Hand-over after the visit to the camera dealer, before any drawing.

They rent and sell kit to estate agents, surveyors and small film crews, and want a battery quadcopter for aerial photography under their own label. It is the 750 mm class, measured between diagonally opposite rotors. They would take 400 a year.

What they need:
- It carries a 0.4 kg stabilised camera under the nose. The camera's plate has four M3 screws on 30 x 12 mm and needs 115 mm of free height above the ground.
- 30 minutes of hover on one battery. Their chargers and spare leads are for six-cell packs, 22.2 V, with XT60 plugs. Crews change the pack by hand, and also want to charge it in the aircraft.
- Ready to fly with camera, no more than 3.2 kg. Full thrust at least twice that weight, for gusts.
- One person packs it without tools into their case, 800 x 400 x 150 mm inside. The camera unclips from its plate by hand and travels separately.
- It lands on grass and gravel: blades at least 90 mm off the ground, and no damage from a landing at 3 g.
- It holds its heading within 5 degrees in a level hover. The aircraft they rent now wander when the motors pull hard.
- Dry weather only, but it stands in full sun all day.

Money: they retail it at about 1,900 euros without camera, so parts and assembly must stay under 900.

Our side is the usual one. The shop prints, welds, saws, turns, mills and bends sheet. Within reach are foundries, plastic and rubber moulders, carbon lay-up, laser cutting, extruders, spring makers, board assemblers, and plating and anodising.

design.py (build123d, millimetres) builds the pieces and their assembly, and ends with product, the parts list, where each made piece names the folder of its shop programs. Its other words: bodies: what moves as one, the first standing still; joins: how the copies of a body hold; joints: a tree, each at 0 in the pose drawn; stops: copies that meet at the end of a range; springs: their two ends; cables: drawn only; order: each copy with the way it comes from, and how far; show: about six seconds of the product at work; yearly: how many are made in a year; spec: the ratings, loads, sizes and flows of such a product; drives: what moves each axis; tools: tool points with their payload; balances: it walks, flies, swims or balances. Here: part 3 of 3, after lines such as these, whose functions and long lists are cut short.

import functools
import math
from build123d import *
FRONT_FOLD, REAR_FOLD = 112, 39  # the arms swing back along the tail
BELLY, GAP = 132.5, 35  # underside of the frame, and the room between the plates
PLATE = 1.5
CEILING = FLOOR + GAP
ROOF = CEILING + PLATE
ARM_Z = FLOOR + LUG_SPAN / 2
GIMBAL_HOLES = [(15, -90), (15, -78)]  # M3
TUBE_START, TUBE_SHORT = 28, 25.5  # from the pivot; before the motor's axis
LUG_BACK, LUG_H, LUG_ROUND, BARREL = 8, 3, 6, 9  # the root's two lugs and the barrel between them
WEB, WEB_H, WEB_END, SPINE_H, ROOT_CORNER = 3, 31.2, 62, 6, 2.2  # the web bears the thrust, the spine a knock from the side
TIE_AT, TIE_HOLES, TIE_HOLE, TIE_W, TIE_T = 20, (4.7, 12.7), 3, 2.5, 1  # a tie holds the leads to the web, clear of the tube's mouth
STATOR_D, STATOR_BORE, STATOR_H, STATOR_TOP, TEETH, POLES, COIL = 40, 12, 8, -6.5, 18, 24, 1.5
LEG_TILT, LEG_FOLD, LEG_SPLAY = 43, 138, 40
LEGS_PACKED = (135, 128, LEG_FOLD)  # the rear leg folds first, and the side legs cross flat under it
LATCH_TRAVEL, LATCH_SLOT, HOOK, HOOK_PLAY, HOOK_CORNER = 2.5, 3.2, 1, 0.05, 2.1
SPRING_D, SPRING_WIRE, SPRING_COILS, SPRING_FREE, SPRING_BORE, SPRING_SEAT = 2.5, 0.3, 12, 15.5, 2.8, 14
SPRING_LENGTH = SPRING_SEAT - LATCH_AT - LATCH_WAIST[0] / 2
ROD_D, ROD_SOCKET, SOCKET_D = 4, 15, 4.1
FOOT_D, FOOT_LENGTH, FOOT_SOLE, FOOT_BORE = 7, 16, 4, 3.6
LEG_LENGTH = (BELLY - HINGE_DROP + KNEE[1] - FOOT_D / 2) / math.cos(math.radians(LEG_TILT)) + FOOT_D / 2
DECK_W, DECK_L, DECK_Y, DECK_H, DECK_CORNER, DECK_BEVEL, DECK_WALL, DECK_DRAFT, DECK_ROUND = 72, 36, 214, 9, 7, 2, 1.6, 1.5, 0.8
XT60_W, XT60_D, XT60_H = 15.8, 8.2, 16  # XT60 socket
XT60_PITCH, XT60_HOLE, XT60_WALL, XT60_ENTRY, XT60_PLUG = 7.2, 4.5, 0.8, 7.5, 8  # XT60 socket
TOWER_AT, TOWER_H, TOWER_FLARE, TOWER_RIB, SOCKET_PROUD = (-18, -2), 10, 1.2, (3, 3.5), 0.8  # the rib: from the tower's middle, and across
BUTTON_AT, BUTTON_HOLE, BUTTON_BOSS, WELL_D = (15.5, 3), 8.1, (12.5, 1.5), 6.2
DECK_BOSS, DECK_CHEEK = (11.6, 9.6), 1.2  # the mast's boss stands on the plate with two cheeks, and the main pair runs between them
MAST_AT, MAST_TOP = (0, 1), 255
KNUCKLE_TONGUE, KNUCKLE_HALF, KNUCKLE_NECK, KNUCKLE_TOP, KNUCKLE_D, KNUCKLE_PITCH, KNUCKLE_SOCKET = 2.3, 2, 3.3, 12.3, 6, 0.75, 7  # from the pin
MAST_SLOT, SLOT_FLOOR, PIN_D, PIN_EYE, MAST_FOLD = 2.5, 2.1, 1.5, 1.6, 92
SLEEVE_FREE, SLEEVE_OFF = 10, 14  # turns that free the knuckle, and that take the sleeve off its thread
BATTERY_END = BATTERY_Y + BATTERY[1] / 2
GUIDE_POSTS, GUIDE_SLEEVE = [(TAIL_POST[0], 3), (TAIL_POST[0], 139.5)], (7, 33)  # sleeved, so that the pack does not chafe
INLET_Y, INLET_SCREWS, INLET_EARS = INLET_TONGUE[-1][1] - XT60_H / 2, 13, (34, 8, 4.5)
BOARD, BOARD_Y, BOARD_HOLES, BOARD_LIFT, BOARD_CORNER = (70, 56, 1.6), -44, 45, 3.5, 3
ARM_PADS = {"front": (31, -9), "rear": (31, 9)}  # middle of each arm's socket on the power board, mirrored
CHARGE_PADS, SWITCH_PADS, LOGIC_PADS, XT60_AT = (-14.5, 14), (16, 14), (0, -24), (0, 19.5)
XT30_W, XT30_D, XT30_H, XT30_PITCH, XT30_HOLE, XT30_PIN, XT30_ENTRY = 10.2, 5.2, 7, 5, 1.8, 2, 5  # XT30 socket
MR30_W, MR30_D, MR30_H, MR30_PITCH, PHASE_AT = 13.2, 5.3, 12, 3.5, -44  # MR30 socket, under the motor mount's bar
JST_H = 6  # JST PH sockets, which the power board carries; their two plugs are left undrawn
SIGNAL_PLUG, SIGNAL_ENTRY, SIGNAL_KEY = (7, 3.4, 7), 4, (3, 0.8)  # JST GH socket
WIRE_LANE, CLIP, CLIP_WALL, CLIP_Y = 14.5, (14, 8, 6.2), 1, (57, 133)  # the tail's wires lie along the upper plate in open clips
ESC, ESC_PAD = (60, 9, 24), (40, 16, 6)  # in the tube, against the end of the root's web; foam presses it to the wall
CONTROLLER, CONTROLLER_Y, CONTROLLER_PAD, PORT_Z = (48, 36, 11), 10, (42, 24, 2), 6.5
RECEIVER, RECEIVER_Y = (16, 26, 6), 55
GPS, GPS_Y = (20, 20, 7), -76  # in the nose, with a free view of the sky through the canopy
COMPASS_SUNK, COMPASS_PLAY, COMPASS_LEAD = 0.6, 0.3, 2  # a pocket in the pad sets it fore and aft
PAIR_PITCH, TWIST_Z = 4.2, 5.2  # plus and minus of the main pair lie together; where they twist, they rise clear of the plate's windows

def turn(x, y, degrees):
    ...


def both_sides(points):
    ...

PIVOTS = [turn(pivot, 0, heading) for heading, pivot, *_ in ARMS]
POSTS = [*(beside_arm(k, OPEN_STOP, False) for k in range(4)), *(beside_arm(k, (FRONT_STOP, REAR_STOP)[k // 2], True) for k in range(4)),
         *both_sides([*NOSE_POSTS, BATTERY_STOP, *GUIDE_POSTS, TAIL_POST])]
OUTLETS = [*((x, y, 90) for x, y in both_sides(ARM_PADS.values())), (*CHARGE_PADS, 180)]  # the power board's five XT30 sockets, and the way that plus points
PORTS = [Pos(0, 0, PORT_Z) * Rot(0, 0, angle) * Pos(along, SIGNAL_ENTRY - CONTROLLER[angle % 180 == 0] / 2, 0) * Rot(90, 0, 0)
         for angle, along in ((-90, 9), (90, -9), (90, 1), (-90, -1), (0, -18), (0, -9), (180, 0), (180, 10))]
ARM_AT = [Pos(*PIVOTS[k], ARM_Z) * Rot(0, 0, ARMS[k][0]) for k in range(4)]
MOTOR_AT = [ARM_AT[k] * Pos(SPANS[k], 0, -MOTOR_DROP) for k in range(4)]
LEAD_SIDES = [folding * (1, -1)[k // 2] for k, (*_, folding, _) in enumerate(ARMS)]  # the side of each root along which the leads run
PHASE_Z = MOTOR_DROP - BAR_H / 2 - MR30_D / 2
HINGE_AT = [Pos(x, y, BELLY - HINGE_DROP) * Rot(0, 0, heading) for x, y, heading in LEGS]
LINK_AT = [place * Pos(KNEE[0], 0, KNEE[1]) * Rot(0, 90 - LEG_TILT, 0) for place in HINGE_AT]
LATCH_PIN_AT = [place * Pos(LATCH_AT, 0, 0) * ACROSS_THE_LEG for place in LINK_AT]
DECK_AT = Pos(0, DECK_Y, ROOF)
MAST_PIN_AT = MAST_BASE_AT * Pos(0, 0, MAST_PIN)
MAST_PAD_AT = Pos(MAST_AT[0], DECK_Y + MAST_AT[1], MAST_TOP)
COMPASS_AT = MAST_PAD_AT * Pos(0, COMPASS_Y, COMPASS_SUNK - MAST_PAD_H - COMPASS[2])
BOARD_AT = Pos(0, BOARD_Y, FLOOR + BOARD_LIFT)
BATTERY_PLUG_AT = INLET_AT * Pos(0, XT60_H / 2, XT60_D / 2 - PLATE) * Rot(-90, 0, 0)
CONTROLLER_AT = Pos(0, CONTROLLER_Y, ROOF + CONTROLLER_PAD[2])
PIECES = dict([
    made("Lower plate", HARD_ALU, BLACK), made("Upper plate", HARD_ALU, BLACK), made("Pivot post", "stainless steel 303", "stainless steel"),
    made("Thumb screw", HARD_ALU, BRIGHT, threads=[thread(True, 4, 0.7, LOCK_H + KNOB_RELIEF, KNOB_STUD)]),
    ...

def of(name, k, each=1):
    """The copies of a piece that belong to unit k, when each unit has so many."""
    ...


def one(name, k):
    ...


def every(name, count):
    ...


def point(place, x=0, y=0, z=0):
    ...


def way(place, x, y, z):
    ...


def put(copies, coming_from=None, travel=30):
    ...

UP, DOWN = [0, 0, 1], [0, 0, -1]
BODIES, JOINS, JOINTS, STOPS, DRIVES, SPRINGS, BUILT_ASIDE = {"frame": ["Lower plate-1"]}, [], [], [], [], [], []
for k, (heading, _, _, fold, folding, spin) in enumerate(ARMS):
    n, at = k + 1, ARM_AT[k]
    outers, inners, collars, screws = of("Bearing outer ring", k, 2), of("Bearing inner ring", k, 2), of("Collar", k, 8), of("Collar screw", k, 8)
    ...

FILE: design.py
for k, at in enumerate(HINGE_AT):
    n, link_copy, pin_copy, down_the_leg = k + 1, one("Leg link", k), one("Latch pin", k), way(LINK_AT[k], 1, 0, 0)
    BODIES[f"leg {n}"] = [one(name, k) for name in ("Leg link", "Leg rod", "Foot", "Leg bolt", "Leg wave washer", "Leg nut", "Latch spring")]
    BODIES[f"latch {n}"] = [pin_copy, one("Latch screw", k)]
    JOINS += [[one("Leg rod", k), link_copy, "glue"], [one("Foot", k), one("Leg rod", k), "press"]]
    # The latch locks the leg open. Folded, it is held by the wave washer, which the lock nut sets.
    JOINTS += [{"name": f"leg {n}", "type": "hinge", "on": "frame", "moves": f"leg {n}", "at": point(at), "axis": way(at, 0, 1, 0), "range": [0, LEG_FOLD], "lifted": True,
                "after": {f"latch {n}": LATCH_TRAVEL}, "holds_by": [pin_copy, one("Leg bracket", k)]},
               {"name": f"latch {n}", "type": "slide", "on": f"leg {n}", "moves": f"latch {n}", "at": point(LATCH_PIN_AT[k]), "axis": down_the_leg, "range": [0, LATCH_TRAVEL]}]
    STOPS += [*({"joint": f"leg {n}", "at": end, "between": [link_copy, one("Leg bracket", k)]} for end in (0, LEG_FOLD)), *({"joint": f"latch {n}", "at": end, "between": [pin_copy, link_copy]} for end in (0, LATCH_TRAVEL))]
    SPRINGS.append({"copy": one("Latch spring", k), "from": [f"latch {n}", point(LINK_AT[k], SPRING_SEAT - SPRING_LENGTH)], "to": [f"leg {n}", point(LINK_AT[k], SPRING_SEAT)]})
    BUILT_ASIDE += [
        {"group": f"shank {n}", "steps": [put(link_copy), put(one("Leg rod", k), down_the_leg), put(one("Foot", k), down_the_leg),
                                          put(one("Latch spring", k), way(LINK_AT[k], -1, 0, 0)), put(pin_copy, way(at, 0, -1, 0)), put(one("Latch screw", k), way(at, 0, 1, 0))]},
        {"group": f"leg bolt {n}", "steps": [put(one("Leg bolt", k)), put(one("Leg wave washer", k), way(at, 0, 1, 0))]},
        {"group": f"leg {n}", "steps": [put(one("Leg bracket", k)), put(f"@shank {n}", down_the_leg, 40), put(f"@leg bolt {n}", way(at, 0, -1, 0)), put(one("Leg nut", k), way(at, 0, 1, 0))]}]

BODIES.update({"mast": ["Mast knuckle-1", "Mast rod-1", "Mast pad-1", "Compass-1"], "mast sleeve": ["Mast sleeve-1"]})
# The sleeve locks the mast upright only; folded, it lies on its stop.
JOINTS += [{"name": "mast", "type": "hinge", "on": "frame", "moves": "mast", "at": point(MAST_PIN_AT), "axis": [-1, 0, 0], "range": [-MAST_FOLD, MAST_FOLD], "after": {"mast sleeve": 360 * SLEEVE_FREE}, "holds_by": ["Mast sleeve-1", "Mast base-1"]},
           {"name": "mast sleeve", "type": "screw", "on": "mast", "moves": "mast sleeve", "at": point(MAST_PIN_AT), "axis": UP, "pitch": KNUCKLE_PITCH, "range": [0, 360 * SLEEVE_OFF], "comes_out": True}]
STOPS += [{"joint": "mast", "at": end, "between": ["Mast knuckle-1", "Mast base-1"]} for end in (-MAST_FOLD, MAST_FOLD)]
JOINS += [["Mast rod-1", "Mast knuckle-1", "glue"], ["Mast pad-1", "Mast rod-1", "glue"], ["Mast pin-1", "Mast base-1", "press"], ["Deck socket-1", "Deck-1", "glue"],
          ["Compass-1", "Mast pad-1", "glue"],  # epoxy; the pad is bonded to its rod in a jig, with the compass aft
          *([copy, "Power board-1", "solder"] for copy in ("Supply socket-1", *every("Lead socket", len(OUTLETS)))),
          *([one("Lead plug", k), one("Lead socket", k), "press"] for k in range(len(OUTLETS))),  # plugs are held by their sprung pins, and pulled by hand
          ["Supply plug-1", "Supply socket-1", "press"], ["Battery plug-1", "Battery socket-1", "press"], *([copy, "Flight controller-1", "press"] for copy in every("Signal plug", len(PORTS))),
          *(["Battery strap-1", copy, "tie"] for copy in every("Frame post", len(POSTS))[-2:]),  # it closes on itself by hooks and loops
          *([one("Guide sleeve", k), one("Frame post", POSTS.index(place)), "press"] for k, place in enumerate(both_sides(GUIDE_POSTS))),  # shrunk on
          ["Flight controller-1", "Controller pad-1", "glue"],  # rails, foam, clips and modules are self-adhesive; inserts and stop are bonded
          *([copy, "Lower plate-1", "glue"] for copy in (*every("Battery strip", 2), "Battery stop-1")),
          *([copy, "Upper plate-1", "glue"] for copy in (*every("Battery pad", 2), *every("Shoulder insert", 6), *every("Crown insert", 2), *every("Wire clip", 4), "Controller pad-1", "Receiver-1", "GPS module-1"))]

POST_SCREWS = [*every("Lower screw", len(POSTS) - 2), *every("Tail screw", 2), *of("Pivot screw", 0, 4)]
ORDER = [
    *BUILT_ASIDE,
    {"group": "mast head", "steps": [put("Mast pad-1"), put("Compass-1", DOWN)]},
    {"group": "mast", "steps": [put("Mast base-1"), put("Mast knuckle-1", UP), put("Mast pin-1", [1, 0, 0]), put("Mast sleeve-1", UP), put("Mast rod-1", UP), put("@mast head", UP)]},
    {"group": "deck", "steps": [put("Deck-1"), put("Deck socket-1", DOWN), put("Push switch-1", UP), put("Switch nut-1", DOWN), put("@mast", UP), put("Mast screw-1", DOWN)]},
    {"group": "power board", "steps": [put("Power board-1"), put(["Supply socket-1", *every("Lead socket", len(OUTLETS))], UP)]},
    {"group": "upper plate", "steps": [put("Upper plate-1"), {"put": ["Edge guard-1"], "in_place": "threaded"}, put([*every("Shoulder insert", 6), *every("Crown insert", 2)], UP), put("Battery socket-1", UP), put(every("Socket screw", 2), DOWN),
                                       put(every("Battery pad", 2), DOWN), put(["Controller pad-1", "Receiver-1", "GPS module-1", *every("Wire clip", 4)], UP), put("Flight controller-1", UP)]},
    put("Lower plate-1"), put(every("Battery strip", 2), UP),
    *(step for post_copy, screw_copy in zip([*every("Frame post", len(POSTS)), *every("Pivot post", 4)], POST_SCREWS) for step in (put(post_copy, UP), put(screw_copy, DOWN))),  # each is held while its screw goes in
    *(step for k in range(3) for step in (put(f"@leg {k + 1}", DOWN), put(of("Foot screw", k, 2), DOWN), put(one("Bracket screw", k), UP))),
    put("Battery stop-1", UP, 40), put(every("Guide sleeve", 4), UP, 40), put(every("Board screw", 4), DOWN), put(every("Board spacer", 4), UP), put("@power board", UP, 45), put(every("Board nut", 4), UP),
    *(step for k in range(4) for step in (put(f"@arm {k + 1}", UP, 45), put(one("Thumb screw", k), DOWN, 15))),  # each arm goes over its post, and its thumb screw holds it
    put("@upper plate", UP, 45), put([*every("Upper screw", len(POSTS) - 2), *of("Pivot screw", 1, 4)], UP), put("@deck", UP), put(every("Deck screw", 2), UP),
    put([*every("Lead plug", len(OUTLETS)), "Supply plug-1"], UP, 45),  # through the upper plate's window
    *(put(one("Signal plug", k), way(port, 0, 0, 1), 8) for k, port in enumerate(PORTS)), put("Canopy-1", [0, -1, 1], 90), put(every("Canopy screw", 8), UP),
    *(step for k in range(4) for step in (put(f"@propeller {k + 1}", DOWN), put(of("Hub screw", k, 2), DOWN))),
    put("Battery-1", [0, 1, 0], 280), {"put": ["Battery strap-1"], "in_place": "wound"}, put("Battery plug-1", [0, 1, 0], 12)]  # the battery is changed this way, without tools


# Supply rails
#   22.2 V, 13 A in hover and 48 A at the peak: the pack's lead is plugged by hand into the XT60 on the tail, and a twisted pair of 12 AWG wires leads on to the power board's XT60.
#     There the minus passes the main switch (two MOSFETs) and the shunt, then goes with the plus to four XT30 sockets.
#   5 V, 1 A: the power board's converter feeds the flight controller, which feeds receiver, GPS module and compass.
#   Deck socket: across the battery through a fuse of 8 A, for charging.
# Each motor: three phase wires and an MR30 plug from the speed controller in its arm, which takes 22.2 V (12 A at the peak) by two wires along the root, and its signal from the flight controller.
# Push switch: two wires to the MOSFETs' gates; let out, it cuts all drives, but not in flight: from 2 A through the shunt until 10 s after, the power board holds the gates on. Shunt and battery voltage: two wires to the flight controller.
# Compass: a four-core lead (5 V, ground, I2C) down the back of the mast, through the deck and the charging pair's clips to the flight controller.
def cable(d, colour, *stations):
    return {"d": d, "finish": f"{colour} rubber", "through": [[body, point(place, *at), [round(v, 4) for v in Vector(way(place, *along)).normalized()]] for body, place, at, along in stations]}


def fixed(at, along, side=1):
    return "frame", Pos(), (side * at[0], *at[1:]), (side * along[0], *along[1:])


def on_board(x, y, height, along=DOWN):
    return "frame", BOARD_AT, (x, y, BOARD[2] + height), along


def at_port(k, across=0):
    return "frame", CONTROLLER_AT * PORTS[k], (across, 0, SIGNAL_PLUG[2]), DOWN


def along_root(k, z):
    """From the speed controller along the root's web, through the tie and past the barrel."""
    return [(f"arm {k + 1}", ARM_AT[k], (x, LEAD_SIDES[k] * y, z), (-1, 0, 0)) for x, y in ((WEB_END, 4), (TUBE_START, 2.7), (TIE_AT - 3, 2.7), (BARREL / 2, 6), (-BARREL / 2 * (k < 2), 6))]


def along_tail(x, z):
    """Through the two clips on one side."""
    return [fixed((x, y, ROOF + z), AHEAD) for y in (CLIP_Y[1] + CLIP[1], CLIP_Y[0] - CLIP[1] / 2)]


def twisted(side, x0, y0, y1):
    """A wire of the main pair through one whole turn, between two places where the pair lies flat; it moves over from x0 into its lane."""
    length, shift, stations = y0 - y1, WIRE_LANE - x0, []
    for angle, part in ((90, 0.38), (180, 0.53), (270, 0.68)):
        u, v = turn(side * PAIR_PITCH / 2, 0, -angle)
        rate = 3 * math.pi / length
        stations.append(fixed((WIRE_LANE - shift * (1 - part) ** 3 + u, y0 - length * part, ROOF + TWIST_Z + v), (3 * shift * (1 - part) ** 2 / length + v * rate, -1, -u * rate)))
    return stations


CABLES, AHEAD, BACK = [], (0, -1, 0), (0, 1, 0)
for k in range(4):
    body, side, front = f"arm {k + 1}", 1 if PIVOTS[k][0] > 0 else -1, k < 2
    pad_x, pad_y = ARM_PADS["front" if front else "rear"]
    for colour, z, step in (("red", 6.5, 1), ("black", 8.9, -1)):
        y, h = pad_y + step * XT30_PITCH / 2, ARM_Z + z
        run = [((39, BOARD_Y + y + 6, h + 3), (-1, -1, 0))] if front else [((37, 18, h), AHEAD), ((37, -4, h), AHEAD), ((32, BOARD_Y + y + 9, h + 3), (-0.15, -1, 0))]
        CABLES.append(cable(2.3, colour, *along_root(k, z), *(fixed(*station, side) for station in run), on_board(side * pad_x, y, 2 * XT30_H)))
    h = ARM_Z + 10.9
    run = [((37, -33, CEILING), (-0.6, 0.4, 1)), ((35, -20, ROOF + 8), BACK), ((35, CONTROLLER_Y - 16, ROOF + 8), BACK)] if front else [
        ((37, 18, h), AHEAD), ((37, -18, h), AHEAD), ((38, -25, CEILING), UP), ((37.5, -17, ROOF + 7), BACK), ((37.5, CONTROLLER_Y - 8, ROOF + 7), BACK)]
    CABLES.append(cable(1.4, "white", *along_root(k, 10.9), *(fixed(*station, side) for station in run), at_port(k)))
    loop = WEB_END + ESC[0] + 30
    for i in (-1, 0, 1):  # the phase wires lie in a Z, 55 longer than the way, so that their plug comes out of the tube with the motor
        CABLES.append(cable(2, "black", *((body, ARM_AT[k], (x, y + 2.2 * i, z), along) for x, y, z, along in (
            (WEB_END + ESC[0], LEAD_SIDES[k] * 2.5, 8, (1, 0, 0)), (loop, 0, 12, (1, 0, 0)), (loop + 6, 0, 6, DOWN), (loop, 0, 0, (-1, 0, 0)), (loop - 10, 0, 0, (-1, 0, 0)), (loop - 16, 0, -6, DOWN), (loop - 10, 0, -12, (1, 0, 0)))),
            (body, MOTOR_AT[k], (PHASE_AT - MR30_H, MR30_PITCH * i, PHASE_Z), (1, 0, 0))))
        CABLES.append(cable(2, "black", *((body, MOTOR_AT[k], at, along) for at, along in (
            ((PHASE_AT + MR30_H, MR30_PITCH * i, PHASE_Z), (1, 0, -0.3)), ((-23, 2.2 * i, -1.7), (1, 0, -0.25)), ((-16, 2.2 * i, STATOR_TOP + COIL), (1, 0, -0.9))))))
for s in (1, -1):  # plus and minus of the pack's own lead, the main pair, the charging pair and the switch's pair
    x, mouth, h, beside = s * XT60_PITCH / 2, ROOF + XT60_D / 2 - PLATE, ROOF + 2.2, CONTROLLER_Y + CONTROLLER[1] / 2 - 2
    CABLES.append(cable(4, "black", fixed((x, BATTERY_END, mouth - 16), (0, 1, -0.6)), fixed((x, BATTERY_END + 15, mouth - 23), BACK), fixed((x, BATTERY_END + 26, mouth - 12), UP),
                        ("frame", BATTERY_PLUG_AT, (x, 0, XT60_PLUG), DOWN)))
    apart, mast_y, deck_x, deck_y = s * PAIR_PITCH / 2, DECK_Y + MAST_AT[1], 5, DECK_Y - DECK_L / 2
    in_clip = [[fixed((WIRE_LANE + apart, y + end * CLIP[1] / 2, ROOF + CLIP[2] / 2), AHEAD) for end in (1, -1)] for y in CLIP_Y]
    CABLES.append(cable(4, "black", fixed((x, INLET_Y - XT60_H / 2, mouth), AHEAD), *(fixed((apart, mast_y + y, h), AHEAD) for y in (DECK_BOSS[1] + 2, -DECK_BOSS[1] / 2)), fixed((deck_x + s * 2.4, deck_y, h), (0.5, -1, 0)),
                        *twisted(s, deck_x, deck_y, CLIP_Y[1] + CLIP[1] / 2), *in_clip[1], *twisted(s, WIRE_LANE, CLIP_Y[1] - CLIP[1] / 2, CLIP_Y[0] + CLIP[1] / 2), *in_clip[0],
                        fixed((29 + s * 2.2, beside + s * 1.5, ROOF + 3.8), AHEAD), fixed((29 + s * 2.2, -11, ROOF + 3.8), AHEAD), fixed((12 + x, -26.5 - s * 2.4, ROOF + 5 - s), (-1, 0, 0)), on_board(XT60_AT[0] + x, XT60_AT[1], XT60_H + XT60_PLUG)))
    h = ROOF + 3
    CABLES.append(cable(2.3, "black", fixed((TOWER_AT[0] + x, DECK_Y + TOWER_AT[1] - 2, ROOF + 2), AHEAD), fixed((TOWER_AT[0] - 1.2 + s * 1.4, deck_y, ROOF + 2.3), AHEAD), *along_tail(s * 1.3 - WIRE_LANE, 2.3),
                        fixed((s * 1.3 - 27.5, beside, h), AHEAD), fixed((s * 1.3 - 27.5, -17, h), AHEAD), fixed((s * 2 - 20, -29, CEILING - 2), (0.7, -0.4, -1)), on_board(CHARGE_PADS[0] + s * XT30_PITCH / 2, CHARGE_PADS[1], 2 * XT30_H)))
    h = ROOF + 3.2 + s * 0.7
    CABLES.append(cable(1.2, "black", fixed((BUTTON_AT[0], DECK_Y + BUTTON_AT[1] - 3.2, h - 1.7), AHEAD), fixed((BUTTON_AT[0], deck_y, h), AHEAD), fixed((WIRE_LANE + 5, deck_y - 20, h), AHEAD), *along_tail(WIRE_LANE + 5, h - ROOF),
                        fixed((34.2, beside + 4, h), (0.25, -1, 0)), fixed((34.2, -17, h), AHEAD), fixed((26 + s, -30, CEILING - 2), (-1, -0.4, -0.8)), on_board(SWITCH_PADS[0] + s, SWITCH_PADS[1], JST_H)))
for colour, x in (("red", -3), ("black", -1), ("white", 1), ("yellow", 3)):
    across = x * 0.62
    CABLES.append(cable(1.2, colour, on_board(LOGIC_PADS[0] + x, LOGIC_PADS[1], JST_H, UP), fixed((x - 10, -56, CEILING), (-0.5, 0.7, 1)), fixed((across - 18, -32, ROOF + 8.5), BACK), at_port(4, across)))
    CABLES.append(cable(1, colour, fixed((across - 6, GPS_Y + GPS[1] / 2, ROOF + 1.5), (0, 1, 0.2)), fixed((across - 7, -52, ROOF + 8), (0, 1, 0.3)), at_port(5, across)))
for colour, x in (("red", -1.2), ("black", 0), ("white", 1.2)):
    CABLES.append(cable(1, colour, fixed((x, RECEIVER_Y - RECEIVER[1] / 2, ROOF + 3), AHEAD), at_port(6, -x)))
# The compass's lead is bonded to the back of the rod, above the sleeve's travel; below that it hangs in a bow, so that the mast folds either way.
CABLES.append(cable(COMPASS_LEAD, "black", ("mast", COMPASS_AT, (0, -2, 0), DOWN), *(("mast", MAST_PAD_AT, (0, (ROD_D + COMPASS_LEAD) / 2, z), DOWN) for z in (-22, -32)),
                    *(("frame", DECK_AT, at, along) for at, along in (((0, 20, 38), (0, 1, -0.35)), ((0, 34, 24), DOWN), ((-2, 28, 13), (-0.5, -0.8, -0.7)), ((-6, 22, 6.3), (-0.15, -0.7, -1)), ((-6.1, 14, 1.9), AHEAD),
                                                                      ((-8, 0, 2.6), (-0.1, -1, 0)), ((-15.3, -DECK_L / 2, 2), AHEAD))),
                    *along_tail(3.7 - WIRE_LANE, 2.1), at_port(7)))

rotors = lambda degrees: {f"rotor {n}": degrees for n in (1, 2, 3, 4)}
stowed = lambda kind: {name: angle for joint in JOINTS for name, angle in joint.get("after", {}).items() if name.startswith(kind)}
product = {
    "name": "750 mm folding quadcopter", "yearly": 400, "pieces": PIECES, "bodies": BODIES, "joins": JOINS, "joints": JOINTS, "stops": STOPS, "drives": DRIVES, "springs": SPRINGS,
    "tools": [{"on": "Lower plate-1", "at": [0, sum(y for _, y in GIMBAL_HOLES) / 2, BELLY], "payload_kg": 0.4}], "balances": True, "cables": CABLES, "order": ORDER,
    "show": [{"move": rotors(720), "seconds": 1}, {"move": rotors(3240), "seconds": 1.8, "steady": True},
             {"move": {**{name: 3600 + angle for name, angle in stowed("rotor").items()}, **stowed("thumb screw"), **stowed("latch")}, "seconds": 0.7},
             {"move": {**stowed("blade"), "mast sleeve": 360 * SLEEVE_FREE, "leg 3": LEGS_PACKED[2]}, "seconds": 0.7},
             {"move": {"leg 1": LEGS_PACKED[0], "arm 3": REAR_FOLD, "arm 4": REAR_FOLD, "mast": MAST_FOLD}, "seconds": 0.7}, {"move": {"leg 2": LEGS_PACKED[1]}, "seconds": 0.5},
             {"move": {"arm 1": FRONT_FOLD, "arm 2": FRONT_FOLD}, "seconds": 0.9}, {"move": dict.fromkeys([*stowed("thumb screw"), *stowed("latch")], 0), "seconds": 0.4}],
    "spec": {"grams": 2720,  # an estimate, with the battery and the wires and without a camera
             "volts": 22.2, "watts": 281, "run_hours": 0.39,  # hover with the camera
             "loads": [*({"on": one("Motor mount", k), "newtons": 18.5, "way": UP, "at": point(MOTOR_AT[k])} for k in (0, 2)),  # full thrust
                       {"on": "Foot-3", "newtons": 31, "way": UP, "at": point(LINK_AT[2], LEG_LENGTH - FOOT_D / 2)}]},  # a landing at 3 g
}
